**Kick-off: walking assembler robots for the cell lattice**

The structures laboratory builds frames from small repeating cells, and every cell is placed by hand. That stops working once a frame is larger than an arm's reach. The lab needs small robots that walk on the lattice they are building, carry its cells and put them in place.

One set is two robots and thirty cuboctahedral cells, enough for a stepped pyramid of four tiers (4 x 4, 3 x 3, 2 x 2 and 1) on the lab's steel table. We expect to build three sets a year.

**What it must fit**
- Lattice pitch is 101.6 mm, fixed by the lab's other structures.

**What a robot must do**
- Step to the next cell on the level, one tier up or one tier down, and stride two cells on the level.
- Head in any of the four lattice directions.
- Carry one 35 g cell, and set it beside the cell that the robot stands on, or one tier higher.
- Take a wrongly placed cell off again.
- Placed cells must hold without tools or glue.

**Limits**
- Mass: no more than 1 kg a robot, so that it can be lifted off with one hand.
- Width: no more than 130 mm when facing straight ahead, so that two robots can work near each other.
- Supply: 6 V, carried on board, to suit the chargers we have. At least 20 minutes of walking on a charge, with no trailing cable.
- One switch on the robot must cut power to every drive.
- Use: indoors, dry, 15 to 30 °C, with trained staff present.

**Cost**
- Aim for 4,000 US dollars a set in parts and making, cells included. Any tooling has to be recovered from three sets a year.

Processes and suppliers are open. Please give a verdict on every point above, including any that you miss.

# The design

**What one step asks for**

A two-cell stride spans 203 mm. The worst load comes when the robot stands on its rear foot and holds everything else out level. About 0.76 kg then lies beyond the rear knee, with its centre some 0.22 m out: 0.76 × 9.81 × 0.22 = 1.64 N m. I carry 1.65 N m forward as the load case.

**Two feet and a third hand**

A gantry over the pyramid must span more than 406 mm, and it limits every later structure to its own size. A four-legged walker needs about twelve leg joints. At 68 g a servo that is 0.82 kg before any structure, against a limit of 1 kg.

An inchworm needs only two knees and a hip. With 122 mm between axes the legs reach 244 mm, and the hip stands at 113 degrees in the two-cell stride. If the front foot carried the cell, the robot could not walk with it, so a third gripper does the carrying.

**Holding on to four narrow beams**

A face of the lattice is an open square with a 101.6 mm diagonal. Each gripper sends a cross-shaped key in along the diagonals and turns it 45 degrees, so that four pads reach 1.7 mm in under the beams. An electromagnet would need steel in every face and current through every step. The key's load pulls along its axis, not round it.

At full stretch two pads carry most of the moment. They lie some 60 mm from the plate's front edge. I take 50 mm, since the plate may bear further in: 1.65 / (2 × 0.05) is about 16 N each. Tabs outside the beams and ridges inside them set the foot's position, so accuracy comes from the lattice. Two touch switches on each foot report that it is seated.

**Turning to all four directions**

The key servo already occupies the foot's centre, so the swivel servo stands 30 mm beside it and drives through gears. Driven one to one, 180 degrees reaches only three lattice directions. At the rear, 36 teeth drive 24 and give 270 degrees, which covers all four. The front pair is 30 to 30, for 90 degrees each way. Both pairs add up to 60 teeth of module 1, so one bracket serves both feet.

The swivel servo stalls at 0.6 N m, which leaves 0.6 × 24/36 × 0.95 = 0.38 N m at the rear and 0.57 N m at the front. On a level face it works only against friction and inertia. An R8 ball bearing takes the tilting load.

**Knees and hip**

Each is a standard hobby servo of 2.9 N m stall, driving its fork directly. The 1.65 N m load is 57% of stall, but above the 1.45 N m that I take as rated. The robot may pass through full stretch and must not wait there. Industrial actuators would cure that, but the cost aim rules them out for eight such joints a set, counting the placement arms.

The fork's far arm runs on an aluminium stub in a thin 17 x 23 x 4 mm bearing. A one-piece fork could not pass over both the stub's bearing and the servo's spline, so the horn side comes off as a cheek, joined by a half lap with two tapered keys. I estimate 25 MPa at the keys' roots under the working load and 45 MPa at stall. PLA breaks near 50, so this joint must be tested.

**Where the placing arm pivots**

The cell must land either beside the one underfoot or one tier above that place. A quarter turn serves both only if its axis lies in the sole's plane, 50.8 mm ahead of the foot's centre, which is exactly at a lattice node. No shaft can pass there. The servo therefore hangs in the empty space on one side of the node and a bearing on the other, with an arm from each to the gripper.

Gripper and cell weigh about 0.1 kg, so holding them level takes 0.1 × 9.81 × 0.051 = 0.05 N m. Peeling a cell off one neighbour sizes the arm: I estimate 1.9 N m, against 2.9 at stall.

**Cells that find their place**

Six identical faces make a cell, pinned at twelve corners. Each face has eight cube magnets, with a north and a south pole at every corner, so any two faces attract and the bottom tier holds to the steel table. Chamfers of 1 mm on corners and gussets guide in a cell that comes down slightly off.

**Making three sets a year**

That is 540 cell faces. A mould at, say, 5,000 dollars would add over 9 dollars to each face in its first year, or nearly 1,700 dollars a set. I print them flat in PLA, with the filament along the beams.

- Legs and cheeks are also printed in PLA, lying flat.
- Hubs, brackets, keys and arm mounts are sintered PA12, which allows their awkward shapes without tools. Bearing seats are machined afterwards.
- Gripper plates are 1.6 mm glass-epoxy sheet, routed like the control board.
- Swivel gears are hobbed acetal. Stubs and bearing caps are turned aluminium.

Servos, bearings, horns, switches, pack and connectors are bought.

**Supply and leads**

Five nickel-metal-hydride AA cells give 6 V directly. Two lithium cells reach 8.4 V and would need a converter for 11 A, the draw with all nine servos at rated torque. The 135 g pack lies on the front leg near the hip. On the front foot it would add about 0.1 N m at the rear knee.

The control board sits over the pack, with the radio, a resettable fuse for each servo and one main switch. Most leads run in two loose twisted bundles with coiled spare length, one to each foot. The plugs are keyed.

**Building and opening it**

Each foot is built on its plate: ridges, tabs and key servo, then bracket, ankle hub and swivel gear. Pegs place the bracket and the arm mounts. Each fork slides sideways onto its bearing by hand, then horn and cheek close the joint. Taking off a cheek and its horn frees a leg again. The pack is unplugged for charging.

**Check against the brief**

- Pitch and pyramid: met as drawn, with 101.6 mm across a cell and 16 + 9 + 4 + 1 = 30 cells. Printed cells must be measured, since their errors add up along a row.
- Steps: within the joints' reach, but not yet shown for the knees' torque. Hip angles are 49 degrees for one cell on the level, 72 for a tier up or down and 113 for two cells, within 30 to 210.
- Four directions: met, 270 degrees at the rear foot.
- Carrying 35 g: to be tested. The knee exceeds its rated torque at full stretch. Its torque through each step must be worked out before release; if that stays above 1.45 N m, the knees need stronger servos. Solid faces, magnets and screws also add up to nearer 40 g, so the first cell must be weighed. If it is over 35 g, its faces must be lightened or the lab asked to allow it. Another 5 g adds 0.02 N m.
- Placing beside and one tier up: met by geometry, as the two places lie 90 degrees apart and the arm swings 104.
- Holding without tools or glue, to other cells and to the steel table: to be tested.
- Taking a cell off: missed in part. One held on one face should come off, but its 1.9 N m is above the servo's rated torque; to be tested. One held on two needs about 3.8 N m, which the arm lacks, and neighbours at its sides add to that. Before release the lab must say whether it is enough that staff lift such a cell off by hand, which they can do only within an arm's reach. If not, a stronger arm servo alone won't do: arm, grippers and the cells' beams must be worked out anew for the most faces that can hold a cell, within the 1 kg. The model doesn't have this rework yet: it still shows the present arm, grippers and beams.
- Mass: the program allows 930 g a robot, which is about what its pieces add up to. That is under 1 kg with little to spare; to be weighed.
- Width: met, about 112 mm including the servo lead's loop, and 120 mm with a cell in hand.
- Supply: 6 V, met by five cells of 1.2 V. The lab must still say whether its chargers suit nickel-metal-hydride. Walking time: 2 Ah / 4 A = 30 minutes by estimate; to be tested.
- No trailing cable: met.
- One switch: met by the circuit, whose small parts are not drawn, but there are no brakes, so the robot sags when it is used. That stays open: unless the lab agrees that staff support it first, knees and hip need brakes.
- Indoor use: met for dry rooms, with shielded bearings and no seals. PLA softens near 60 °C, so the legs' heat beside working servos must be measured in a room at 30 °C.
- Cost: not costed. Hobby servos, printing without moulds and routed sheet serve it. Whether a set stays within 4,000 dollars I can only say once its parts and their making are priced, the 30 × 48 = 1,440 magnets among them; that comes before the order for parts.

Other trade-offs: the key hangs on its small servo's output, which sees about 33 N × 24 mm = 0.8 N m of tilt at full stretch and needs an early test. The load on that servo's bearings must be worked out too; if it is too high, the key needs a bearing of its own. The swivels cannot manage a sideways step on a wall. Both feet cannot stand on one cell, because their guide tabs meet, so the robot cannot round an outside corner.

design.py (build123d, millimetres) builds the pieces and their assembly, and ends with product, the parts list, where each made piece names the folder of its shop programs. Its other words: bodies: what moves as one, the first standing still; joins: how the copies of a body hold; joints: a tree, each at 0 in the pose drawn; flexible: thin and springy; couples: gears, screws, belts and cables; cables: drawn only; order: each copy with the way it comes from, and how far; show: about six seconds of the product at work; stands: false if it is held, hung or bolted down; mounted: what a wall, door or bench holds; yearly: how many are made in a year; spec: the ratings, loads, sizes and flows of such a product; drives: what moves each axis; tools: tool points with their payload. Part 1 of 3:

FILE: design.py
"""Two lattice-walking assembler robots (nine servos each) on a four-tier pyramid of cuboctahedral cells."""

import math

from build123d import *


# ---------------------------------------------------------------- Lattice
PITCH = 101.6
NODE = PITCH / 2  # from a face's centre to its corners
BEAM = NODE / math.sqrt(2)  # from a face's centre to a beam's outer side
TIERS = 4
FACE_T = 3.8
BEAM_W, BEAM_LAND, BED_CHAMFER = 2.6, 0.4, 0.4
SEAT_SLOPE = 15
GUSSET_AT, GUSSET_LAND, GUSSET_TAPER, CORNER_W, CORNER_LEAD = 37, 0.8, 4.5, 13, 1
FINGER_W, FINGER_PLAY = 4, 0.2
MAGNET, MAGNET_AT, MAGNET_APART = 3.175, 44, 7.6
POCKET, POCKET_RIB, POCKET_LEAD, POCKET_CRUSH = 3.4, 0.8, 0.6, 0.3  # a magnet's pocket, whose ribs are tighter than the printer's scatter
CELL_SCREW_D, CELL_SCREW_L, CELL_PILOT, CELL_CLEAR = 1.52, 12.7, 1.2, 1.7  # 0-80 x 1/2

# ---------------------------------------------------------------- Skeleton
KNEE_Z = 58  # knee axis above the sole
LEG = 122
ARM_UP = 104  # the placement arm swings from level to this angle
KEY_TURN = 45
KNEE_OUT, KNEE_IN = 75, 105  # a leg's lean from upright, away from the other foot (72 in an inside corner) and toward it
HIP_SHUT, HIP_OPEN = 30, 210  # angle between the legs
REAR_FOOT_TURN, FRONT_FOOT_TURN = -45, -135  # where each foot's swivel servo stands, from straight ahead

# ---------------------------------------------------------------- Holes for screws
PILOT_16, PILOT_20, PILOT_22, PILOT_29 = 1.3, 1.6, 1.75, 2.35  # thread-forming screws
CLEAR_16, CLEAR_20, CLEAR_22, CLEAR_30 = 1.8, 2.2, 2.5, 3.3
SINK = 1.9  # head of a countersunk screw over its diameter
INSERT_D, INSERT_L, SMALL_INSERT_D, SMALL_INSERT_L = 4, 4, 3, 3  # heat-set inserts M3 and M2
PEG_D, PEG_H, PEG_FIT = 2.5, 1.4, 2.6  # pegs that place a piece on a gripper's plate, and their holes
LEAD_IN = 0.4
PRESS = 0.08  # interference of a bearing in plastic, or of a plug

# ---------------------------------------------------------------- Standard servo (z from the case's bottom)
SERVO_NEAR, SERVO_FAR, SERVO_W = 10, 30, 20
SERVO_FLANGE_Z, SERVO_FLANGE_T, SERVO_EAR = 27, 2.5, 7
SERVO_SHOULDER, SERVO_TOP, SERVO_TIP = 35.5, 38, 42
SERVO_HOLES = [(x, y) for x in (-14, 34) for y in (-5, 5)]
SPLINE_D, SPLINE_TEETH, SPLINE_DEPTH = 5.9, 25, 0.25
SERVO_JOURNAL, SERVO_LEAD_Z, GROMMET, OUTPUT_TAPPED = 8, 3.5, 2.5, 7.5
GROMMET_W, LEAD_NOTCH, LEAD_NOTCH_W = 5, 5, 3.8  # the notch passes the grommet with its lead folded back
HORN_Z, HORN_TOP, HORN_T, HORN_R, HORN_TIP_R, HORN_HOLE = 39, 43.5, 2.8, 6, 3.5, 16

# ---------------------------------------------------------------- Mini servo (z from the case's bottom)
MINI_NEAR, MINI_FAR, MINI_W = 6.5, 22.5, 13
MINI_FLANGE_Z, MINI_FLANGE_T, MINI_EAR = 17.5, 2, 5.5
MINI_SHOULDER, MINI_TOP, MINI_COLLAR, MINI_TIP = 24, 28.8, 29.2, 32.7
MINI_HOLES = [(-9.5, 0), (25.5, 0)]
MINI_SPLINE_D, MINI_SPLINE_TEETH = 5, 20
MINI_JOURNAL, MINI_LEAD_Z, MINI_GROMMET = 7, 3, 1
MINI_HORN_TOP, MINI_HORN_T, MINI_HORN_SPAN, MINI_HORN_W = 33.7, 1.8, 16, 4
ROOM, SLOT_ROOM = 0.3, 0.15  # round a servo in a printed frame, and in the routed slot that centres a key

# ---------------------------------------------------------------- Gripper (z = 0 on the cell's face, x toward a beam)
PLATE_T, PLATE_FLAT, PLATE_CORNER, PLATE_R = 1.6, 35.9, 38.5, 1.2
TAB_W, TAB_T, TAB_FLARE, TAB_STRAIGHT, TAB_LONG = 37.5, 1.5, 35, 11, 22
TAB_IN, TAB_FOOT_IN, TAB_BOSS_D, TAB_BOSS_TOP = 36.1, 32, 5.5, 6.3
TAB_LAND = 1.5  # upright beside the beam
RIDGE_IN, RIDGE_OUT, RIDGE_H, RIDGE_L, RIDGE_SLOPE = 28.3, 33.1, 1.8, 32, 1
RIDGE_SCREWS = [(29.5, -15), (29.5, 15)]
KEY_R, KEY_W, KEY_DEPTH, KEY_RIM, KEY_ARCH, KEY_ARCH_R = 35, 18, 18, 4.9, 10.8, 18
PAD_IN, PAD_TOP, PAD_PLAY = 24, 3.3, 0.2
PAD_SCREWS = [(27.5, -4.7), (27.5, 4.7)]
KEY_SERVO_Z = PLATE_T + MINI_FLANGE_Z + MINI_FLANGE_T  # the key servo hangs through the plate, output down
KEY_SCREW_Z = -14.5
FOOT_SERVO_WAY, GRIP_SERVO_WAY = 270, 225  # where the key servo's body points
SWITCH_CORNERS, SWITCH_AT, SWITCH_H = (45, 225), 41, 5
SWITCH_SCREWS = [(33.5, -3.25), (33.5, 3.25)]
# The feet of the placement arm's two mounts: x toward a beam, and y along it
FRAME_WAY, RING_WAY = 90, 180
MOUNT_IN, MOUNT_AT, MOUNT_BAR, MOUNT_OUT, MOUNT_W, MOUNT_TOP = 17.6, 22, 26.4, 31, 23, 11.5
MOUNT_SCREWS = {FRAME_WAY: [(MOUNT_AT, y) for y in (-7, 2, 11)], RING_WAY: [(MOUNT_AT, y) for y in (-5, 5)]}
MOUNT_PEGS = {FRAME_WAY: [(MOUNT_AT, y) for y in (-12, 17)], RING_WAY: [(MOUNT_AT, y) for y in (-11, 11)]}

# ---------------------------------------------------------------- Ankle
PILLAR_AT, PILLAR_D = 12.2, 6.5
PILLARS = [(x * PILLAR_AT, y * PILLAR_AT) for x in (-1, 1) for y in (-1, 1)]
TOE_AT, TOE_W, TOE_H = 17.5, 4, 2.5  # two pillars have a toe with a peg
TOES = [(TOE_AT, side * PILLAR_AT) for side in (-1, 1)]
ROOF_Z, ROOF_BEAM_Z, CRADLE_Z = 21.5, 16, 14
SWIVEL_SERVO_Z = 6.6
ROOF_TOP = SWIVEL_SERVO_Z + MINI_FLANGE_Z
R8_BORE, R8_D, R8_W, R8_Z = 12.7, 28.575, 7.94, 24.8  # R8ZZ
SPIGOT_TOP = R8_Z + R8_W - 0.2
CAP_D, CAP_T = 16, 1.8
KEEPER_D, KEEPER_W, KEEPER_T, KEEPER_GAP, KEEPER_GROOVE = 29.85, 2.24, 0.79, 5, 1  # retaining ring for a 1 1/8 inch bore
KEEPER_Z = R8_Z - KEEPER_T - 0.1  # its groove's load face; the ring has 0.1 of play beside the bearing
SKIRT_Z, SKIRT_GAP = 21.6, 0.5  # the hub's rim below the retaining ring
ANKLE_D, ANKLE_RIM, ANKLE_TOP = 33, 35.3, 39.8
MODULE, PRESSURE_ANGLE, BACKLASH = 1, 20, 0.15
REAR_TEETH, FRONT_TEETH = (24, 36), (30, 30)  # ankle hub, servo gear
GEAR_CENTRES = MODULE * sum(REAR_TEETH) / 2
GEAR_T, WASHER_T = 3.7, 0.5
GEAR_BOSS_D, GEAR_BOSS_H, GEAR_WELL_D = 17, 0.8, 7
HUB_SCREWS, HUB_PILOT_D, HUB_PILOT_H = [(-6, 3), (6, 3)], 6, 1.5

# ---------------------------------------------------------------- Motor hubs (x along the servo, y along the joint's axis)
SERVO_Y = 18  # the case's bottom; the output points to -y
HUB_NEAR, HUB_FAR, HUB_W, HUB_END_W, HUB_CHAMFER = KNEE_Z - ANKLE_TOP, 38.7, 26.6, 17, 6
FRAME_Y = SERVO_Y - SERVO_FLANGE_Z
FRAME_T, SADDLE_L, RING_D, RING_Y, RING_LIP = 7.5, 18, 28, 18.4, 1
THIN_BORE, THIN_D, THIN_W = 17, 23, 4  # 6703ZZ
HUB_FOOT_T, HUB_FOOT_Y = 4, 8
HUB_SEAT_D, HUB_RELIEF = 20.6, 0.6  # the knee hub's seat; outside it the foot is relieved over the swivel gear's teeth
TENON_L, TENON_W, TENON_T, TENON_PLAY = 20, 11.6, 4.4, 0.2
TENON_SCREWS, TENON_SCREW_Y = [(x, z) for x in (46, 54) for z in (-3.2, 3.2)], 4.2
LUG_X, LUG_D = 42.5, 7  # the hip hub's lug on the leg's horn side
INLINE_X, INLINE_Y, INLINE_L, INLINE_W, INLINE_T, INLINE_DEEP = 5, -4, 24, 10, 4, 9  # socket of the rear knee's extension lead, on the hip hub's back

# ---------------------------------------------------------------- Legs (x from the joint's axis along the leg)
LEG_T, FORK_OUT, FORK_IN, WAIST = 16, 29, 23.8, 5
FORK_STRAIGHT, CROTCH, SHOULDER_AT, WAIST_AT, BEND_R = 24, 43, 34, 57, 8
STEM_FLARE_AT, STEM_END_W = 72, 7
LAP_FROM, LAP_TO, LAP_T, LAP_PLAY, LAP_IN = 25, 33, 3.6, 0.15, 22
SPLICE_W, SPLICE_TAPER, SPLICE_TIP_R, SPLICE_ROOT_R = 8, 0.25, 1.5, 2  # of the two tapered keys at the lap's ends
NOSE_ROOT, NOSE_TIP, NOSE_Y = 25.8, 20.2, 26.4  # the leg's key in the cheek
TAIL_ROOT, TAIL_TIP, TAIL_Y = 32, 39, 23  # the cheek's key in the leg
CHEEK_SCREWS = [(28.6, -4), (28.6, 4)]
FORK_BOSS_D, FORK_BOSS_H = 15, 1.5
STUB_FLANGE_D, STUB_BORE, STUB_FLOOR, STUB_REGISTER_D, STUB_REGISTER_H = 18.6, 12, 2.5, 10, 1
STUB_FLANGE_T = FORK_IN - RING_Y - RING_LIP - THIN_W
STUB_PLAY = 0.03  # the stub slips into its bearing by hand, so that no pressing force goes through the balls
STUB_D, STUB_TIP = THIN_BORE - STUB_PLAY, STUB_FLANGE_T + THIN_W - 0.2
HORN_SUNK = HORN_TOP - SERVO_Y - FORK_IN  # how deep a horn lies in what it drives
HORN_SCREW_Y = FORK_OUT - 1.6

# ---------------------------------------------------------------- Placement arm (x from its axis toward the gripper's centre)
ARM_SERVO_Y, ARM_SERVO_TILT, ARM_FRAME_T = -57, 135, 10
NECK_BACK, NECK_TOP, NECK_IN, NECK_CHAMFER = 7.8, 27, -17, 7  # the block between the frame and its foot: its limits in x, z and y
ARM_WEB_OUT = -(ARM_SERVO_Y + HORN_TOP) + HORN_SUNK
ARM_WEB_T, ARM_HUB_R, ARM_BACK, ARM_HORN_ANGLE, ARM_POCKET_OPEN = 4.2, 5, 8.8, 27, 13
ARM_RIB_T, ARM_RIB_FROM, ARM_HEAD_ROOM = 2.5, 4, 4.2  # the rib inside the horn arm's web, and its counterbore for the horn screw
ARM_TIE_X, ARM_TIE_Y = 40.5, ARM_WEB_OUT - ARM_WEB_T / 2  # the screw at each web's end
ARM_PEGS = [(26, ARM_TIE_Y), (ARM_TIE_X, 24.5)]
SMALL_BORE, SMALL_D, SMALL_W, SMALL_Y, SMALL_RING_D = 12, 18, 4, 22, 23  # 6701ZZ

# ---------------------------------------------------------------- Battery and board (in the front leg's frame, from the hip)
PACK_L, PACK_W, PACK_T, PACK_CELLS, PACK_X = 52, 73, 14.8, 5, 21  # five of the largest IEC AA cells, with tabs and sleeve
PACK_ROOM = 0.5
CARRIER_FLOOR, CARRIER_WALL, CARRIER_SPINE, BAND_W = 1.5, 1.2, 10, 6
CARRIER_SCREW_X, STOP_SCREW_X = 54, PACK_X + PACK_L + PACK_ROOM + 2.8
PACK_Z = LEG_T / 2 + CARRIER_FLOOR
POST_D, POST_H = 5.5, 3.6
TRAY_L, TRAY_W, TRAY_T = 52, 38, 1.2
BOARD_L, BOARD_W, BOARD_T, BOARD_R, BOARD_X = 50, 34, 1.6, 2, 37
BOARD_Z = PACK_Z + PACK_T + PACK_ROOM + CARRIER_WALL + POST_H
BOARD_HOLES = [(x, y) for x in (-10.5, 10.5) for y in (-13.5, 13.5)]
PIN_PITCH, PIN, PIN_HOLE, HEADER_H, HEADER_WAYS, PLUG_H = 2.54, 0.64, 1, 2.5, 5, 14
SHROUD_H, SHROUD_T, PLUG_KEY = 7, 0.8, 0.8
HEADERS = {"rear": (-14.7, 0.8), "front": (0, -1.6)}
HEADER_PINS = [((row - 1) * PIN_PITCH, (way - (HEADER_WAYS - 1) / 2) * PIN_PITCH) for way in range(HEADER_WAYS) for row in range(3)]  # 0.1 inch servo plugs
TOUCH_SOCKETS = {"rear": (-19.2, -13), "front": (0, 8.7)}
PH_PITCH, PH_PIN, PH_HOLE, PH_L, PH_W, PH_H, PH_WALL, PH_FLOOR, PH_PLUG_H = 2, 0.5, 0.8, 7.9, 4.5, 6, 0.5, 1.2, 6.8  # JST PH, three poles
TOUCH_PINS = [(k * PH_PITCH, 0) for k in (-1, 0, 1)]
TERMINAL_AT, TERMINAL_PITCH, TERMINAL_HOLE = (20, 12), 3.5, 1.3
TERMINAL_PINS = [(-TERMINAL_PITCH / 2, 0), (TERMINAL_PITCH / 2, 0)]
MAIN_SWITCH_AT, MAIN_SWITCH_PEGS, PEG_HOLE = (0.5, 14.5), 3, 0.9  # slide switch PCM12
PAIR_L, PAIR_W, PAIR_T, PAIR_PITCH, PAIR_NOSE, PAIR_X = 16, 10.2, 5.2, 5, 5, 68.5  # XT30 plug and socket, mated
CORE_D, BATTERY_WIRE_D = 1.1, 1.8
INLINE_FREE = 22  # how far the knee's lead runs outside its bundle, above its socket
ROPE, COIL, SLEEVED = (2, 36), (5.5, 13.5), (1.1, 36)  # radius and lay of twisted leads, of their spare length, and of a pair in its sleeve
SLEEVE_D = 5

# ---------------------------------------------------------------- Colours
BLACK, WHITE, LEG_WHITE = "#1d1d1f plastic", "#f3f1ea plastic", "#dedcd8 plastic"
ORANGE, YELLOW, RED, BROWN = "#e5761b plastic", "#f3b02e plastic", "#d8481f plastic", "#7a3a1a plastic"
SERVO_CORES, SWITCH_CORES, BATTERY_CORES = (BROWN, RED, YELLOW), (ORANGE, YELLOW), (RED, BLACK)  # ground, 6 V, pulse; a switch's two ends; plus, minus

BOTTOM = (Align.CENTER, Align.CENTER, Align.MIN)
TOP = (Align.CENTER, Align.CENTER, Align.MAX)


# ================================================================ Sketches and features that several pieces share
def across(y):
    """The sketch plane at y, square to a joint's axis; it faces -y."""
    return Plane.XZ.offset(-y)


def polar(r, degrees):
    return r * math.cos(math.radians(degrees)), r * math.sin(math.radians(degrees))


def turned(points, degrees):
    c, s = polar(1, degrees)
    return [(x * c - y * s, x * s + y * c) for x, y in points]


def span(x0, x1, y0, y1, r=0):
    """A rectangle between its limits."""
    with BuildSketch(mode=Mode.PRIVATE) as sketch:
        with Locations(((x0 + x1) / 2, (y0 + y1) / 2)):
            RectangleRounded(abs(x1 - x0), abs(y1 - y0), r) if r else Rectangle(abs(x1 - x0), abs(y1 - y0))
    return sketch.sketch


def outline(points):
    """A polygon through its corners, facing +z."""
    area = sum(a[0] * b[1] - b[0] * a[1] for a, b in zip(points, points[1:] + points[:1]))
    return Face(Wire.make_polygon(points if area > 0 else points[::-1]))


def lobe(r0, r1, length):
    """Two circles, the second at length along x, with their common tangents."""
    a = math.degrees(math.acos((r0 - r1) / length))
    (x0, y0), (x1, y1) = polar(r0, a), polar(r1, a)
    with BuildSketch(mode=Mode.PRIVATE) as sketch:
        with BuildLine():
            ThreePointArc((x0, y0), (-r0, 0), (x0, -y0))
            Line((x0, -y0), (length + x1, -y1))
            ThreePointArc((length + x1, -y1), (length + r1, 0), (length + x1, y1))
            Line((length + x1, y1), (x0, y0))
        make_face()
    return sketch.sketch


def serration(d, teeth):
    """Corners of a servo spline."""
    return [polar(d / 2 - SPLINE_DEPTH * (k % 2), 180 * k / teeth) for k in range(2 * teeth)]


def gear_outline(teeth):
    """Involute spur teeth, the first on +x."""
    pitch_r, angle = MODULE * teeth / 2, math.radians(PRESSURE_ANGLE)
    base_r, tip_r, root_r = pitch_r * math.cos(angle), pitch_r + MODULE, pitch_r - 1.25 * MODULE

    def half(r):
        roll = math.acos(min(base_r / r, 1))
        return math.degrees((math.pi * MODULE / 2 - BACKLASH) / (2 * pitch_r) + math.tan(angle) - angle - math.tan(roll) + roll)

    with BuildSketch(mode=Mode.PRIVATE) as sketch:
        with BuildLine():
            for k in range(teeth):
                at, step = 360 * k / teeth, 360 / teeth
                for side in (-1, 1):
                    ThreePointArc(*(polar(r, at + side * half(r)) for r in (root_r, pitch_r, tip_r)))
                Line(polar(tip_r, at - half(tip_r)), polar(tip_r, at + half(tip_r)))
                Line(polar(root_r, at + half(root_r)), polar(root_r, at + step - half(root_r)))
        make_face()
    return sketch.sketch


def turning(profile):
    """A solid about z from its (r, z) corners."""
    return Solid.revolve(Plane.XZ * outline(profile), 360, Axis.Z)


def dome(d, height):
    """A low dome on z = 0."""
    with BuildPart(mode=Mode.PRIVATE) as cap:
        with BuildSketch(Plane.XZ):
            with BuildLine():
                Polyline((0, height), (0, 0), (d / 2, 0))
                TangentArc((0, height), (d / 2, 0), tangent=(1, 0))
            make_face()
        revolve(axis=Axis.Z)
    return cap.part


def bore(d, depth, lead_in=LEAD_IN):
    """A hole down from z = 0 with a chamfered mouth."""
    return turning([(0, 0), (d / 2 + lead_in, 0), (d / 2, -lead_in), (d / 2, -depth), (0, -depth)])


def countersink(d, clear, depth):
    """The seat of a countersunk screw, down from z = 0."""
    return turning([(0, 0), (SINK * d / 2, 0), (clear / 2, (clear - SINK * d) / 2), (clear / 2, -depth), (0, -depth)])


def peg():
    """A locating peg down from z = 0, with a chamfered tip."""
    return turning([(0, 0), (PEG_D / 2, 0), (PEG_D / 2, LEAD_IN - PEG_H), (PEG_D / 2 - LEAD_IN, -PEG_H), (0, -PEG_H)])


def facing(origin, way):
    """A place whose z points along way."""
    return Plane(origin, z_dir=way).location


# ================================================================ Lattice
MAGNETS = [(*p, 0) for k in range(4) for p in turned([(MAGNET_AT, -MAGNET_APART / 2), (MAGNET_AT, MAGNET_APART / 2)], 90 * k)]
# Each face's forks lie along its own x, so that every fork meets a single finger.
CELL_FACES = [Plane(Vector(way) * side * NODE, x_dir=forks, z_dir=Vector(way) * side).location for way, forks in (((0, 0, 1), (1, 0, 0)), ((1, 0, 0), (0, 1, 0)), ((0, 1, 0), (0, 0, 1))) for side in (-1, 1)]


def seat_z(r):
    """Height of the key's seat at the middle of a beam, r from the face's centre."""
    return (BEAM - BEAM_LAND - r) * math.tan(math.radians(SEAT_SLOPE)) - FACE_T


def magnet_pocket():
    """A pocket that clears the magnet but for four ramped ribs, which yield as it is pressed in and spare the thin walls."""
    wall, crest = POCKET / 2, (MAGNET - POCKET_CRUSH) / 2
    with BuildPart(mode=Mode.PRIVATE) as pocket:
        Box(POCKET, POCKET, MAGNET, align=TOP)
        with BuildSketch(Plane.XZ, mode=Mode.PRIVATE) as section:
            add(outline([(wall, 0), (crest, -POCKET_LEAD), (crest, -MAGNET), (wall, -MAGNET)]))
        rib = extrude(section.sketch, amount=POCKET_RIB / 2, both=True, mode=Mode.PRIVATE)
        with PolarLocations(0, 4):
            add(rib, mode=Mode.SUBTRACT)
    return pocket.part


def make_cell_face():
    # The outer side is z = 0. Two corners are forked, and two have a single finger.
    # Every edge that slides past a neighbour has a lead-in, so that a cell which comes down a little off is pushed into line.
    inner, end, half = BEAM - BEAM_W, NODE - FACE_T - FINGER_PLAY, CORNER_W / 2
    beam_section = [(BEAM, 0), (inner + BED_CHAMFER, 0), (inner, -BED_CHAMFER), (inner, seat_z(inner)), (BEAM - BEAM_LAND, -FACE_T), (BEAM, -FACE_T)]
    corner_section = [(GUSSET_AT, -CORNER_LEAD), (GUSSET_AT + CORNER_LEAD, 0), (NODE - CORNER_LEAD, 0), (NODE, -CORNER_LEAD), (NODE, BED_CHAMFER - FACE_T), (NODE - BED_CHAMFER, -FACE_T),
                      (GUSSET_AT + GUSSET_TAPER, -FACE_T), (GUSSET_AT, -CORNER_LEAD - GUSSET_LAND)]
    with BuildPart() as face:
        with BuildSketch(Plane.XZ, mode=Mode.PRIVATE) as section:
            add(outline(beam_section))
        beam = extrude(section.sketch, amount=BEAM - half, both=True, mode=Mode.PRIVATE)
        with PolarLocations(0, 4, start_angle=45):
            add(beam)
        with BuildSketch(Plane.XZ, mode=Mode.PRIVATE) as section:
            add(outline(corner_section))
        corner = extrude(section.sketch, amount=NODE - GUSSET_AT, both=True, mode=Mode.PRIVATE)
        with PolarLocations(0, 4):
            add(corner)
        with BuildPart(mode=Mode.INTERSECT) as blank:
            with BuildSketch():
                add(outline([p for k in range(4) for p in turned([(NODE - half, -half), (NODE + CORNER_LEAD, -half), (NODE + CORNER_LEAD, half), (NODE - half, half)], 90 * k)]))
            extrude(amount=-FACE_T)
            chamfer(blank.edges().group_by(Axis.Z)[-1], BED_CHAMFER)
        with BuildSketch():
            with PolarLocations(0, 2):
                add(span(end, NODE, -FINGER_W / 2 - FINGER_PLAY, FINGER_W / 2 + FINGER_PLAY))
            with PolarLocations(0, 2, start_angle=90):
                add(span(end, NODE, FINGER_W / 2, half))
                add(span(end, NODE, -FINGER_W / 2, -half))
        extrude(amount=-FACE_T, mode=Mode.SUBTRACT)
        with Locations(*MAGNETS):
            add(magnet_pocket(), mode=Mode.SUBTRACT)
        with PolarLocations(0, 4), Locations((NODE - FACE_T / 2, 0, -FACE_T / 2)):
            Cylinder(CELL_PILOT / 2, CORNER_W, rotation=(90, 0, 0), mode=Mode.SUBTRACT)
        with PolarLocations(0, 2), Locations(facing((NODE - FACE_T / 2, 0, -FACE_T / 2), (0, 1, 0))):
            Cylinder(CELL_CLEAR / 2, half, align=BOTTOM, mode=Mode.SUBTRACT)  # the screw slips through the first finger
    return face.part


def make_cube_magnet():
    with BuildPart() as magnet:
        Box(MAGNET, MAGNET, MAGNET, align=TOP)
    return magnet.part


# ================================================================ Gripper
def plate_outline():
    side = PLATE_CORNER * math.sqrt(2) - PLATE_FLAT
    return [p for k in range(4) for p in turned([(PLATE_FLAT, -side), (PLATE_FLAT, side)], 90 * k)]


def plate_slot(way):
    """Corners of the key servo's opening."""
    near, far, side = -MINI_NEAR - SLOT_ROOM, MINI_FAR + SLOT_ROOM, MINI_W / 2 + SLOT_ROOM
    return turned([(near, -side), (far, -side), (far, side), (near, side)], way)


def plate_holes(foot):
    """Places of the plate's holes, by diameter."""
    small = [p for k in range(4) for p in turned(RIDGE_SCREWS, 90 * k)] + turned(MINI_HOLES, FOOT_SERVO_WAY if foot else GRIP_SERVO_WAY)
    if not foot:
        ties, pegs = (turned([(x - NODE, side * y) for x, y in places for side in (-1, 1)], 45) for places in ([(ARM_TIE_X, ARM_TIE_Y)], ARM_PEGS))
        return {CLEAR_20: small, CLEAR_22: ties, PEG_FIT: pegs}
    small += [p for a in SWITCH_CORNERS for p in turned(SWITCH_SCREWS, a)]
    mounts, pegs = ([p for way, spots in places.items() for p in turned(spots, way)] for places in (MOUNT_SCREWS, MOUNT_PEGS))
    return {CLEAR_20: small, CLEAR_22: PILLARS, CLEAR_30: mounts, PEG_FIT: TOES + pegs}


def gripper_plate(foot):
    with BuildPart(mode=Mode.PRIVATE) as plate:
        with BuildSketch() as blank:
            add(outline(plate_outline()))
            add(outline(plate_slot(FOOT_SERVO_WAY if foot else GRIP_SERVO_WAY)), mode=Mode.SUBTRACT)
            fillet(blank.vertices(), PLATE_R)
            for d, places in plate_holes(foot).items():
                with Locations(*places):
                    Circle(d / 2, mode=Mode.SUBTRACT)
        extrude(amount=PLATE_T)
    return plate.part


def make_foot_plate():
    return gripper_plate(foot=True)


def make_grip_plate():
    return gripper_plate(foot=False)


def make_guide_tab():
    # The blade flares like the cell's triangular face, and leads the foot over the beam.
    # The upright land above it takes side loads and the key's torque, which would else ride up the flare and wedge the pads.
    out, drop = polar(1, 90 - TAB_FLARE)
    knee = TAB_T * math.tan(math.radians(TAB_FLARE / 2))
    blade = Plane((TAB_IN, 0, -TAB_LAND), x_dir=(out, 0, -drop), z_dir=(drop, 0, out))
    with BuildPart() as tab:
        with BuildSketch(Plane.XZ):
            add(outline([(TAB_FOOT_IN, PLATE_T), (TAB_IN, PLATE_T), (TAB_IN, -TAB_LAND), (TAB_IN + TAB_T * drop, TAB_T * out - TAB_LAND), (TAB_IN + TAB_T, knee + TAB_T - TAB_LAND), (TAB_IN + TAB_T, PLATE_T + TAB_T), (TAB_FOOT_IN, PLATE_T + TAB_T)]))
        extrude(amount=TAB_W / 2, both=True)
        with BuildSketch(blade) as tongue:
            with BuildLine():
                Polyline((TAB_STRAIGHT, TAB_W / 2), (0, TAB_W / 2), (0, -TAB_W / 2), (TAB_STRAIGHT, -TAB_W / 2))
                ThreePointArc((TAB_STRAIGHT, -TAB_W / 2), (TAB_LONG, 0), (TAB_STRAIGHT, TAB_W / 2))
            make_face()
            fillet(tongue.vertices().group_by(Axis.X)[-1], 8)
        extrude(amount=TAB_T)
        with BuildSketch(Plane.XY.offset(PLATE_T)):
            with Locations(*[(x + 1.5, y) for x, y in RIDGE_SCREWS]):
                SlotOverall(TAB_BOSS_D + 3, TAB_BOSS_D)
        extrude(amount=TAB_BOSS_TOP - PLATE_T)
        with Locations(*[(x, y, TAB_BOSS_TOP) for x, y in RIDGE_SCREWS]):
            Hole(PILOT_20 / 2)
    return tab.part


def make_locating_ridge():
    # Its slope leads the gripper in from inside a beam; its ends keep clear of the cell's gussets, and the tabs set it finally.
    with BuildPart() as ridge:
        with BuildSketch(Plane.XZ):
            add(outline([(RIDGE_IN, 0), (RIDGE_OUT, 0), (RIDGE_OUT - RIDGE_SLOPE, -RIDGE_H), (RIDGE_IN + RIDGE_SLOPE, -RIDGE_H)]))
        extrude(amount=RIDGE_L / 2, both=True)
        with Locations(*RIDGE_SCREWS):
            Cylinder(TAB_BOSS_D / 2, RIDGE_H, align=TOP)
        with Locations(*[facing((x, y, -RIDGE_H), (0, 0, -1)) for x, y in RIDGE_SCREWS]):
            add(countersink(2, CLEAR_20, RIDGE_H), mode=Mode.SUBTRACT)
    return ridge.part


def mini_horn_outline(play=0):
    with BuildSketch(mode=Mode.PRIVATE) as cross:
        with PolarLocations(0, 2, angular_range=180):
            SlotOverall(MINI_HORN_SPAN + 2 * play, MINI_HORN_W + 2 * play)
        Circle(MINI_JOURNAL / 2 + 0.5 + play)
    return cross.sketch


def make_cross_key():
    # It hangs on its servo's output, which runs in two ball bearings.
    with BuildPart() as key:
        with BuildSketch(Plane.XZ):
            with BuildLine():
                Polyline((0, -KEY_DEPTH), (0, -KEY_ARCH), (KEY_ARCH_R, -KEY_ARCH), (PAD_IN, -KEY_RIM), (KEY_R, -KEY_RIM), (KEY_R, -KEY_RIM - 1))
                TangentArc((0, -KEY_DEPTH), (KEY_R, -KEY_RIM - 1), tangent=(1, 0))
            make_face()
        revolve(axis=Axis.Z)
        with BuildSketch() as cross:
            with PolarLocations(0, 2, angular_range=180):
                Rectangle(2 * KEY_R + 2, KEY_W)
            fillet([v for v in cross.vertices() if abs(v.X) < KEY_W and abs(v.Y) < KEY_W], 1.5)
        extrude(amount=-KEY_DEPTH - 1, mode=Mode.INTERSECT)
        with BuildSketch(Plane.XY.offset(-KEY_ARCH)):
            add(mini_horn_outline(0.1))
        extrude(amount=-MINI_HORN_T, mode=Mode.SUBTRACT)
        with Locations(facing((0, 0, -KEY_DEPTH), (0, 0, -1))):
            CounterBoreHole(CLEAR_20 / 2, 2.4, KEY_DEPTH + KEY_SCREW_Z)
        with PolarLocations(0, 4):
            with Locations(*[(x, y, -KEY_RIM) for x, y in PAD_SCREWS]):
                Cylinder(PILOT_16 / 2, KEY_DEPTH, align=TOP, mode=Mode.SUBTRACT)
    return key.part


def make_key_pad():
    # Its rim is coned like the beam's seat, and runs 1.7 in under it as the key turns. The rim enters 0.65 below the beam's edge:
    # a key that stands up to 0.4 high draws itself in, its arms giving way, and needs no shim.
    # The 16 N on a pad at full stretch put 29 MPa into the beam, and spread it by 0.2.
    rim = seat_z(KEY_R) - PAD_PLAY
    crest = KEY_R + (rim + PAD_TOP) / math.tan(math.radians(SEAT_SLOPE))
    with BuildPart() as pad:
        with BuildSketch(Plane.XY.offset(-PAD_TOP)) as plan:
            add(span(PAD_IN, KEY_R + 1, -KEY_W / 2, KEY_W / 2))
            Circle(KEY_R, mode=Mode.INTERSECT)
            fillet(plan.vertices().group_by(Axis.X)[-1], 2)
        extrude(amount=PAD_TOP - KEY_RIM)
        add(turning([(crest, -PAD_TOP), (2 * KEY_R - crest, 2 * rim + PAD_TOP), (2 * KEY_R - crest, -PAD_TOP)]), mode=Mode.SUBTRACT)
        with Locations(*[(x, y, -PAD_TOP) for x, y in PAD_SCREWS]):
            add(countersink(1.6, CLEAR_16, KEY_RIM), mode=Mode.SUBTRACT)
    return pad.part


# ================================================================ Ankle
def make_ankle_bracket():
    # Four pillars straddle the key servo; the cradle beside them holds the swivel servo.
    reach, gap = PILLAR_AT + PILLAR_D / 2, MINI_W / 2 + ROOM
    near, far = MINI_NEAR + MINI_EAR + 0.8, -MINI_FAR - MINI_EAR - 0.8
    deck = SKIRT_Z - SKIRT_GAP  # under the ankle hub's skirt
    with BuildPart() as bracket:
        with Locations(*[(x, y, PLATE_T) for x, y in PILLARS]):
            Cylinder(PILLAR_D / 2, deck - PLATE_T, align=BOTTOM)
        with BuildSketch(Plane.XY.offset(PLATE_T)):
            with Locations(*[((PILLAR_AT + x) / 2, y) for x, y in TOES]):
                SlotCenterToCenter(TOE_AT - PILLAR_AT, TOE_W)
        extrude(amount=TOE_H)
        with Locations(*[(x, y, PLATE_T) for x, y in TOES]):
            add(peg())
        with BuildSketch(Plane.XY.offset(ROOF_BEAM_Z)):
            add(span(-reach, reach, -reach, reach, PILLAR_D / 2))
        extrude(amount=deck - ROOF_BEAM_Z)
        with BuildSketch(Plane.XY.offset(CRADLE_Z)):
            add(outline([(PILLAR_AT, near), (PILLAR_AT, -reach + 1), (GEAR_CENTRES - gap - 4, far), (GEAR_CENTRES + 4, far), (GEAR_CENTRES + 4, near)]))
            add(span(GEAR_CENTRES - gap, GEAR_CENTRES + gap, -MINI_FAR - ROOM, MINI_NEAR + ROOM), mode=Mode.SUBTRACT)
        extrude(amount=ROOF_TOP - CRADLE_Z)
        with BuildSketch(Plane.XY.offset(deck)):
            add(span(0, ANKLE_D / 2 + SKIRT_GAP, far, near))
        extrude(amount=ROOF_TOP - deck, mode=Mode.SUBTRACT)
        with Locations((0, 0, deck)):
            Cylinder(KEEPER_D / 2 - KEEPER_W - SKIRT_GAP, ROOF_TOP - deck, align=BOTTOM)
        with BuildSketch(Plane.XY.offset(ROOF_Z)):
            add(span(-gap, gap, -reach, reach))
        extrude(amount=-ROOF_Z, mode=Mode.SUBTRACT)
        spigot, top = (R8_BORE + PRESS) / 2, SPIGOT_TOP
        add(turning([(0, ROOF_TOP), (CAP_D / 2, ROOF_TOP), (CAP_D / 2, R8_Z), (spigot, R8_Z), (spigot, top - LEAD_IN), (spigot - LEAD_IN, top), (0, top)]))
        with Locations((0, 0, top)):
            Hole(PILOT_29 / 2, top - ROOF_Z)
        with Locations(*[(GEAR_CENTRES, -x, ROOF_TOP) for x, _ in MINI_HOLES]):
            Hole(PILOT_22 / 2, ROOF_TOP - CRADLE_Z)
        with Locations(*[(x, y, PLATE_T) for x, y in PILLARS]):
            Cylinder(PILOT_22 / 2, 10, align=BOTTOM, mode=Mode.SUBTRACT)
    return bracket.part


def make_bearing_cap():
    # It keeps the swivel bearing on its spigot
    with BuildPart() as cap:
        Cylinder(CAP_D / 2, CAP_T, align=TOP)
        add(countersink(3, CLEAR_30, CAP_T), mode=Mode.SUBTRACT)
    return cap.part


def ankle_hub(teeth):
    # The bearing lies between a shoulder and a retaining ring. The cap's screw goes in through the pilot hole.
    seat, shoulder = (R8_D - PRESS) / 2, R8_Z + R8_W
    with BuildPart(mode=Mode.PRIVATE) as hub:
        with Locations((0, 0, SKIRT_Z)):
            Cylinder(ANKLE_D / 2, ANKLE_RIM - SKIRT_Z, align=BOTTOM)
        chamfer(hub.edges().group_by(Axis.Z)[-1], 0.5)
        with BuildSketch(Plane.XY.offset(ANKLE_RIM)):
            add(gear_outline(teeth))
        extrude(amount=ANKLE_TOP - ANKLE_RIM)
        room = [(seat - 1.5, shoulder + 0.5), (CAP_D / 2 + 0.6, shoulder + 0.5), (CAP_D / 2 + 0.6, shoulder + CAP_T + 0.5), (0, shoulder + CAP_T + 0.5)]
        add(turning([(0, SKIRT_Z), (seat + LEAD_IN, SKIRT_Z), (seat, SKIRT_Z + LEAD_IN), (seat, shoulder), (seat - 1.5, shoulder), *room]), mode=Mode.SUBTRACT)
        with Locations((0, 0, KEEPER_Z)):
            Cylinder(KEEPER_D / 2, KEEPER_GROOVE, align=BOTTOM, mode=Mode.SUBTRACT)
        with Locations((0, 0, ANKLE_TOP)):
            add(bore(HUB_PILOT_D + 0.2, ANKLE_TOP - shoulder, 0.3), mode=Mode.SUBTRACT)
            with Locations(*HUB_SCREWS):
                Hole(INSERT_D / 2, ANKLE_TOP - shoulder - 0.5)
    return hub.part


def make_rear_ankle_hub():
    return ankle_hub(REAR_TEETH[0])


def make_front_ankle_hub():
    return ankle_hub(FRONT_TEETH[0])


def swivel_gear(teeth):
    with BuildPart(mode=Mode.PRIVATE) as gear:
        with BuildSketch():
            add(gear_outline(teeth))
            add(outline(serration(MINI_SPLINE_D, MINI_SPLINE_TEETH)), mode=Mode.SUBTRACT)  # mini servo spline, 20 teeth
        extrude(amount=GEAR_T)
        with BuildSketch(Plane.XY.offset(GEAR_T)):
            Circle(GEAR_BOSS_D / 2)
            Circle(GEAR_WELL_D / 2, mode=Mode.SUBTRACT)
        extrude(amount=GEAR_BOSS_H)
    return gear.part


def make_rear_swivel_gear():
    return swivel_gear(REAR_TEETH[1])


def make_front_swivel_gear():
    return swivel_gear(FRONT_TEETH[1])


# ================================================================ Motor hubs
def servo_frame_outline():
    """The frame that a standard servo's flanges are screwed to."""
    half = [(-HUB_NEAR, HUB_END_W / 2), (-HUB_NEAR + HUB_CHAMFER, HUB_W / 2), (HUB_FAR - HUB_CHAMFER, HUB_W / 2), (HUB_FAR, HUB_END_W / 2)]
    return outline(half + [(x, -y) for x, y in half[::-1]])


def servo_opening():
    """Room for a standard servo's case, with a notch for its grommet and lead."""
    with BuildSketch(mode=Mode.PRIVATE) as opening:
        add(span(-SERVO_NEAR - ROOM, SERVO_FAR + ROOM, -SERVO_W / 2 - ROOM, SERVO_W / 2 + ROOM, 0.8))
        add(span(-SERVO_NEAR - GROMMET - ROOM, 0, -GROMMET_W / 2 - ROOM, GROMMET_W / 2 + ROOM))
        add(span(-SERVO_NEAR - LEAD_NOTCH, 0, -LEAD_NOTCH_W / 2, LEAD_NOTCH_W / 2, 1))
    return opening.sketch


def motor_hub(hip):
    with BuildPart(mode=Mode.PRIVATE) as hub:
        with BuildSketch(across(FRAME_Y)):
            add(servo_frame_outline())
        extrude(amount=-FRAME_T)
        with BuildSketch(across(FRAME_Y)):
            Rectangle(SADDLE_L, HUB_W)
        extrude(amount=FRAME_Y - RING_Y)
        with BuildSketch(across(RING_Y)):
            Circle(RING_D / 2)
            Rectangle(SADDLE_L, HUB_W)
        extrude(amount=-RING_LIP - THIN_W)
        if hip:
            with BuildSketch(across(FRAME_Y)):
                add(span(SERVO_FAR, HUB_FAR, -LEG_T / 2, LEG_T / 2))
            extrude(amount=FRAME_Y - STEM_END_W)
            with BuildSketch(Plane.YZ.offset(HUB_FAR)):
                Rectangle(TENON_T, TENON_W)
            extrude(amount=TENON_L)
            chamfer(hub.edges().group_by(Axis.X)[-1], 0.6)
            with Locations(*[facing((x, TENON_T / 2, z), (0, 1, 0)) for x, z in TENON_SCREWS]):
                Hole(PILOT_22 / 2, TENON_T)
            with BuildSketch(across(FRAME_Y)):
                add(span(HUB_FAR, LUG_X, -LUG_D / 2, LUG_D / 2))
                with Locations((LUG_X, 0)):
                    Circle(LUG_D / 2)
            extrude(amount=FRAME_Y + STEM_END_W)
            with Locations(facing((LUG_X, FRAME_Y, 0), (0, -1, 0))):
                Hole(CLEAR_22 / 2, -FRAME_Y - STEM_END_W)
                Hole(PILOT_22 / 2)
        else:
            with BuildSketch(Plane.YZ.offset(-HUB_NEAR)) as foot:
                add(span(FRAME_Y, HUB_FOOT_Y, -HUB_END_W / 2 - 1, HUB_END_W / 2 + 1))
                fillet(foot.vertices().group_by(Axis.X)[-1], 4)
            extrude(amount=HUB_FOOT_T)
            with BuildSketch(Plane.YZ.offset(-HUB_NEAR)):
                Circle(ANKLE_D / 2)
                Circle(HUB_SEAT_D / 2, mode=Mode.SUBTRACT)
            extrude(amount=HUB_RELIEF, mode=Mode.SUBTRACT)
            with Locations(facing((-HUB_NEAR, 0, 0), (-1, 0, 0))):
                add(turning([(0, 0), (HUB_PILOT_D / 2, 0), (HUB_PILOT_D / 2, HUB_PILOT_H - 0.3), (HUB_PILOT_D / 2 - 0.3, HUB_PILOT_H), (0, HUB_PILOT_H)]))
            with Locations(*[facing((HUB_FOOT_T - HUB_NEAR, y, z), (1, 0, 0)) for z, y in HUB_SCREWS]):
                Hole(CLEAR_30 / 2, HUB_FOOT_T)
        with BuildSketch(across(FRAME_Y)):
            add(servo_opening())
        extrude(amount=FRAME_Y - RING_Y, mode=Mode.SUBTRACT)
        with Locations(facing((0, RING_Y + RING_LIP + THIN_W, 0), (0, 1, 0))):
            add(bore(THIN_D - PRESS, THIN_W), mode=Mode.SUBTRACT)
            Hole(THIN_D / 2 - 1, THIN_W + RING_LIP)
        with Locations(*[facing((x, FRAME_Y, z), (0, -1, 0)) for x, z in SERVO_HOLES]):
            Hole(PILOT_22 / 2, FRAME_T + 0.5)
    return hub.part


def make_knee_hub():
    return motor_hub(hip=False)


def make_hip_hub():
    return motor_hub(hip=True)


# ================================================================ Legs
def fork(length, flare=False):
    """A fork whose axis is y, with its stem running to length along x."""
    half = [(-LEG_T / 2, FORK_OUT), (SHOULDER_AT, FORK_OUT), (WAIST_AT, WAIST)]
    half += [(STEM_FLARE_AT, WAIST), (length, STEM_END_W)] if flare else [(length, WAIST)]
    with BuildPart(mode=Mode.PRIVATE) as part:
        with BuildSketch() as plan:
            add(outline(half + [(x, -y) for x, y in half[::-1]]))
            fillet([v for v in plan.vertices() if 0 < v.X < length - 1], BEND_R)
            add(span(-LEG_T, FORK_STRAIGHT, -FORK_IN, FORK_IN), mode=Mode.SUBTRACT)
            with Locations((FORK_STRAIGHT, 0)):
                Ellipse(CROTCH - FORK_STRAIGHT, FORK_IN, mode=Mode.SUBTRACT)
        extrude(amount=LEG_T / 2, both=True)
        with BuildSketch(across(0)):
            add(span(-LEG_T, 0, -LEG_T, LEG_T))
            Circle(LEG_T / 2, mode=Mode.SUBTRACT)
        extrude(amount=FORK_OUT, both=True, mode=Mode.SUBTRACT)
    return part.part


def splice_key(root, tip, wide_y, narrow_y):
    """A key along the leg with a rounded tip; its flanks narrow from one y to the other."""
    wide, narrow = SPLICE_W / 2, SPLICE_W / 2 - SPLICE_TAPER * abs(narrow_y - wide_y) / LAP_T
    with BuildPart(mode=Mode.PRIVATE) as key:
        with BuildSketch(Plane.YZ.offset(root)):
            add(outline([(wide_y, -wide), (narrow_y, -narrow), (narrow_y, narrow), (wide_y, wide)]))
        extrude(amount=tip - root)
        fillet([edge for edge in key.edges().group_by(Axis.X)[0 if tip < root else -1] if abs(edge.center().Z) > 1], SPLICE_TIP_R)
    return key.part


def splice_root(x, way):
    """The fillets by which a key grows out of the lap's end at x."""
    side = SPLICE_W / 2 - 2 * SPLICE_TAPER + SPLICE_ROOT_R
    with BuildSketch(mode=Mode.PRIVATE) as root:
        add(span(x, x + way * SPLICE_ROOT_R, -side, side))
        with Locations((x + way * SPLICE_ROOT_R, -side), (x + way * SPLICE_ROOT_R, side)):
            Circle(SPLICE_ROOT_R, mode=Mode.SUBTRACT)
    return root.sketch


def cheek_room(play):
    """What the horn cheek takes of a fork: its arm, a lap and its own key, less the leg's key. Only the lap and the keys' flanks have no play."""
    lap, out = LAP_T - FORK_OUT, -FORK_OUT - 1
    with BuildPart(mode=Mode.PRIVATE) as room:
        with BuildSketch():
            add(outline([(-LEG_T, 0), (LAP_FROM + play, 0), (LAP_FROM + play, lap), (LAP_TO + play, lap), (LAP_TO + play, out), (-LEG_T, out)]))
        extrude(amount=LEG_T, both=True)
        add(splice_key(TAIL_ROOT - play, TAIL_TIP + play, out, play - TAIL_Y))
        extrude(across(lap) * splice_root(LAP_TO + play, 1), amount=lap - out, dir=RIGHT)
        add(splice_key(NOSE_ROOT - play, NOSE_TIP + play, 1 - LAP_IN, play - NOSE_Y), mode=Mode.SUBTRACT)
        extrude(across(lap) * splice_root(LAP_FROM + play, -1), amount=LAP_T, dir=LEFT, mode=Mode.SUBTRACT)
    return room.part


def leg_end(length, flare=False):
    """A fork less its cheek, with the seat of the stub axle."""
    with BuildPart(mode=Mode.PRIVATE) as end:
        add(fork(length, flare))
        extrude(span(NOSE_TIP, LAP_TO, -FORK_IN, -LAP_IN), amount=LEG_T / 2, both=True)
        add(cheek_room(LAP_PLAY), mode=Mode.SUBTRACT)
        with Locations(facing((0, FORK_OUT, 0), (0, 1, 0))):
            add(dome(FORK_BOSS_D, FORK_BOSS_H))
        with Locations(facing((0, FORK_IN, 0), (0, -1, 0))):
            add(bore(STUB_REGISTER_D + 0.2, STUB_REGISTER_H, 0.3), mode=Mode.SUBTRACT)
            Hole(INSERT_D / 2, STUB_REGISTER_H + INSERT_L + 0.3)
        with Locations(*[facing((x, LAP_T - FORK_OUT, z), (0, -1, 0)) for x, z in CHEEK_SCREWS]):
            Hole(PILOT_20 / 2, 6)
    return end.part


def make_rear_leg():
    length = LEG - HUB_FAR
    with BuildPart() as leg:
        add(leg_end(length, flare=True))
        extrude(span(LEG - LUG_X - LUG_D / 2, length, -STEM_END_W, 0), amount=LUG_D / 2, both=True)
        with BuildSketch(Plane.YZ.offset(length)):
            Rectangle(TENON_T + TENON_PLAY, TENON_W + 2 * TENON_PLAY)
        extrude(amount=-TENON_L - 0.5, mode=Mode.SUBTRACT)
        with Locations(*[facing((LEG - x, STEM_END_W, z), (0, 1, 0)) for x, z in TENON_SCREWS]):
            CounterBoreHole(CLEAR_22 / 2, 2.3, STEM_END_W - TENON_SCREW_Y, STEM_END_W + TENON_SCREW_Y + 0.2)
        with Locations(facing((LEG - LUG_X, -STEM_END_W, 0), (0, -1, 0))):
            Hole(PILOT_22 / 2, STEM_END_W)
    return leg.part


def make_front_leg():
    with BuildPart() as leg:
        add(leg_end(LEG / 2))
        mirror(about=Plane.YZ.offset(LEG / 2))
        with Locations((CARRIER_SCREW_X, 0, LEG_T / 2)):
            Hole(PILOT_20 / 2, 7)
        with Locations((STOP_SCREW_X, 0, LEG_T / 2)):
            Hole(PILOT_29 / 2, 9)
    return leg.part


def make_horn_cheek():
    # The fork's horn side comes off, so that the fork can go over the stub axle's bearing first.
    # The torque passes by two keys, one at each end of the lap, so that each half of the lap bears about half of it at the screws.
    # That is 13 MPa there at stall; the keys' roots peak at 45, and at 25 under the working load. The screws draw the keys' tapered flanks tight.
    with BuildPart() as cheek:
        add(fork(LEG / 2))
        add(cheek_room(0), mode=Mode.INTERSECT)
        with BuildSketch(across(-FORK_IN)):
            add(lobe(HORN_R + 0.15, HORN_TIP_R + 0.15, HORN_HOLE))
        extrude(amount=HORN_SUNK, mode=Mode.SUBTRACT)
        with Locations(facing((0, -FORK_OUT, 0), (0, -1, 0))):
            CounterBoreHole(CLEAR_30 / 2, 3.1, FORK_OUT - HORN_SCREW_Y)
        with Locations(facing((HORN_HOLE, -FORK_OUT, 0), (0, -1, 0))):
            CounterBoreHole(CLEAR_20 / 2, 2.1, FORK_OUT - HORN_SCREW_Y)
        with Locations(*[facing((x, -FORK_OUT, z), (0, -1, 0)) for x, z in CHEEK_SCREWS]):
            add(countersink(2, CLEAR_20, LAP_T), mode=Mode.SUBTRACT)
    return cheek.part


def stub_profile():
    """The stub axle's (r, z), with z = 0 on the fork's inner face and +z toward the servo."""
    journal, tip = STUB_D / 2, STUB_TIP
    floor = STUB_FLOOR - STUB_REGISTER_H
    outside = [(STUB_REGISTER_D / 2, -STUB_REGISTER_H), (STUB_REGISTER_D / 2, 0), (STUB_FLANGE_D / 2, 0), (STUB_FLANGE_D / 2, STUB_FLANGE_T), (journal, STUB_FLANGE_T), (journal, tip - LEAD_IN), (journal - LEAD_IN, tip)]
    return outside + [(STUB_BORE / 2, tip), (STUB_BORE / 2, floor), (CLEAR_30 / 2, floor), (CLEAR_30 / 2, -STUB_REGISTER_H)]


def make_stub_axle():
    with BuildPart() as stub:
        with BuildSketch(Plane.XZ):
            add(outline(stub_profile()))
        revolve(axis=Axis.Z)
    return stub.part


# ================================================================ Placement mount
ARM_SERVO = Pos(NODE, ARM_SERVO_Y, 0) * Rot(0, -ARM_SERVO_TILT, 0) * Rot(-90, 0, 0)  # in the front foot's frame; its output points to +y

ARM_FRAME_Y = ARM_SERVO_Y + SERVO_FLANGE_Z


def on_foot(places, way):
    """Where a mount's screws or pegs stand on the front foot's plate."""
    return [(x, y, PLATE_T) for x, y in turned(places[way], way + FRONT_FOOT_TURN)]


def mount_foot(way):
    """The block by which a mount stands on the front foot's plate, with a peg at each end."""
    (_, first), (_, last) = MOUNT_PEGS[way]
    with BuildPart(mode=Mode.PRIVATE) as block:
        with BuildSketch(Plane.XY.offset(PLATE_T)):
            add(span(MOUNT_IN, MOUNT_OUT, -MOUNT_W / 2, MOUNT_W / 2, 2), rotation=way + FRONT_FOOT_TURN)
            add(span(MOUNT_IN, MOUNT_BAR, first - PEG_D, last + PEG_D, 2), rotation=way + FRONT_FOOT_TURN)
        extrude(amount=MOUNT_TOP - PLATE_T)
        with Locations(*on_foot(MOUNT_PEGS, way)):
            add(peg())
    return block.part


def make_servo_frame():
    # It holds the placement servo at 45 degrees, in the empty octahedron beside the node. A solid neck takes the servo's torque to the foot:
    # 16 MPa and 0.9 degrees when a cell is peeled off.
    under, flange = TAB_BOSS_TOP + 0.6, Plane(ARM_SERVO).offset(SERVO_FLANGE_Z)
    far = NODE - under - SERVO_W / 2 * math.sqrt(2)  # where the neck's underside meets the servo
    with BuildPart() as frame:
        with BuildSketch(across(ARM_FRAME_Y - ARM_FRAME_T)) as section:
            add(span(NECK_BACK, far, under, NECK_TOP))
            chamfer(section.vertices().group_by(Axis.Y)[-1], NECK_CHAMFER)
        extrude(amount=ARM_FRAME_Y - ARM_FRAME_T - NECK_IN)
        add(mount_foot(FRAME_WAY))
        with BuildSketch(flange):
            add(servo_frame_outline())
        extrude(amount=-ARM_FRAME_T)
        with BuildSketch(flange):
            add(servo_opening())
            with Locations(*SERVO_HOLES):
                Circle(CLEAR_20 / 2)
        extrude(amount=-ARM_FRAME_T, mode=Mode.SUBTRACT)
        with BuildSketch(flange):  # the way by which the servo goes in
            add(span(0, SERVO_FAR + SERVO_EAR + ROOM, -SERVO_W / 2 - ROOM, SERVO_W / 2 + ROOM, 1.5))
        extrude(amount=SERVO_TIP, mode=Mode.SUBTRACT)
        with Locations(*on_foot(MOUNT_SCREWS, FRAME_WAY)):
            Cylinder(PILOT_29 / 2, MOUNT_TOP - PLATE_T - 1.2, align=BOTTOM, mode=Mode.SUBTRACT)
    return frame.part


def make_bearing_arm():
    with BuildPart() as arm:
        with BuildSketch(across(SMALL_Y)):
            with Locations((NODE, 0)):
                Circle(SMALL_RING_D / 2)
            add(outline([(13, 3.6), (NODE, 3.6), (NODE, SMALL_RING_D / 2 - 1), (13, MOUNT_TOP)]))
        extrude(amount=-SMALL_W - RING_LIP)
        add(mount_foot(RING_WAY))
        with Locations(facing((NODE, SMALL_Y, 0), (0, -1, 0))):
            add(bore(SMALL_D - PRESS, SMALL_W), mode=Mode.SUBTRACT)
            Hole(SMALL_D / 2 - 1, SMALL_W + RING_LIP)
        with Locations(*on_foot(MOUNT_SCREWS, RING_WAY)):
            Cylinder(PILOT_29 / 2, MOUNT_TOP - PLATE_T - 1.2, align=BOTTOM, mode=Mode.SUBTRACT)
    return arm.part


def grip_arm(side, ribbed=False):
    """The web from the placement axis to the gripper's plate; two pegs place it, and a screw at its end and those of the inner ridge hold it."""
    inner, outer = sorted((NODE + x, side * abs(y)) for x, y in turned(RIDGE_SCREWS, 135))
    boss, (tip_x, tip_z) = TAB_BOSS_D / 2 + 0.3, polar(HORN_HOLE, ARM_HORN_ANGLE)
    with BuildPart(mode=Mode.PRIVATE) as arm:
        with BuildSketch(across(side * ARM_WEB_OUT)) as web:
            add(lobe(ARM_HUB_R, HORN_TIP_R + 2, HORN_HOLE), rotation=ARM_HORN_ANGLE)
            add(span(ARM_HUB_R + 4, NODE, -ARM_HUB_R, PLATE_T), mode=Mode.SUBTRACT)
            add(outline([(HORN_HOLE / 2, PLATE_T), (outer[0] + boss, PLATE_T), (outer[0] + boss, ARM_BACK), (tip_x + 1, tip_z + HORN_TIP_R + 1.8), (HORN_HOLE / 2, tip_z)]))
        extrude(amount=side * ARM_WEB_T)
        if ribbed:
            with BuildSketch(across(side * (ARM_WEB_OUT - ARM_WEB_T))):
                add(web.sketch_local)
                add(span(ARM_RIB_FROM, NODE, PLATE_T, NODE), mode=Mode.INTERSECT)
            extrude(amount=side * ARM_RIB_T)
        with BuildSketch(Plane.XY.offset(PLATE_T)):
            add(span(outer[0] - boss, outer[0] + boss, side * ARM_WEB_OUT, outer[1]))
            with Locations(inner, outer):
                Circle(boss)
        extrude(amount=TAB_BOSS_TOP - PLATE_T)
        with Locations(*[(x, side * y, PLATE_T) for x, y in ARM_PEGS]):
            add(peg())
        with Locations((ARM_TIE_X, side * ARM_TIE_Y, PLATE_T)):
            Cylinder(TAB_BOSS_D / 2, ARM_BACK - PLATE_T, align=BOTTOM)
            Hole(PILOT_22 / 2)
        with Locations(*[(x, y, PLATE_T) for x, y in (inner, outer)]):
            Cylinder(PILOT_20 / 2, TAB_BOSS_TOP - PLATE_T + 0.5, align=BOTTOM, mode=Mode.SUBTRACT)
    return arm.part


def make_horn_arm():
    # It alone takes the servo's torque when a cell is peeled off its magnets. The rib carries that past the horn's pocket, and keeps off the lattice's node.
    with BuildPart() as arm:
        add(grip_arm(-1, ribbed=True))
        with BuildSketch(across(-ARM_WEB_OUT)):
            add(lobe(HORN_R + 0.15, HORN_TIP_R + 0.15, HORN_HOLE), rotation=ARM_HORN_ANGLE)
            add(span(-HORN_R, ARM_POCKET_OPEN, -2 * HORN_R, 2 * HORN_R), rotation=ARM_HORN_ANGLE)
        extrude(amount=-HORN_SUNK, mode=Mode.SUBTRACT)
        with BuildSketch(across(-ARM_WEB_OUT)):
            Circle(CLEAR_30 / 2)
            with Locations(polar(HORN_HOLE, ARM_HORN_ANGLE)):
                Circle(CLEAR_20 / 2)
        extrude(amount=-ARM_WEB_T, mode=Mode.SUBTRACT)
        with BuildSketch(across(ARM_WEB_T - ARM_WEB_OUT)):
            with Locations(polar(HORN_HOLE, ARM_HORN_ANGLE)):
                Circle(ARM_HEAD_ROOM / 2)
        extrude(amount=-ARM_RIB_T, mode=Mode.SUBTRACT)
    return arm.part


def make_stub_arm():
    journal, tip = (SMALL_BORE + PRESS) / 2, SMALL_Y + SMALL_W
    with BuildPart() as arm:
        add(grip_arm(1))
        with Locations(facing((0, 0, 0), (0, 1, 0))):
            add(turning([(0, ARM_WEB_OUT), (ARM_HUB_R - 0.2, ARM_WEB_OUT), (journal + 0.8, ARM_WEB_OUT + 2), (journal + 0.8, SMALL_Y), (journal, SMALL_Y), (journal, tip - LEAD_IN), (journal - LEAD_IN, tip), (0, tip)]))
            Cylinder(2.5, tip, align=BOTTOM, mode=Mode.SUBTRACT)
    return arm.part
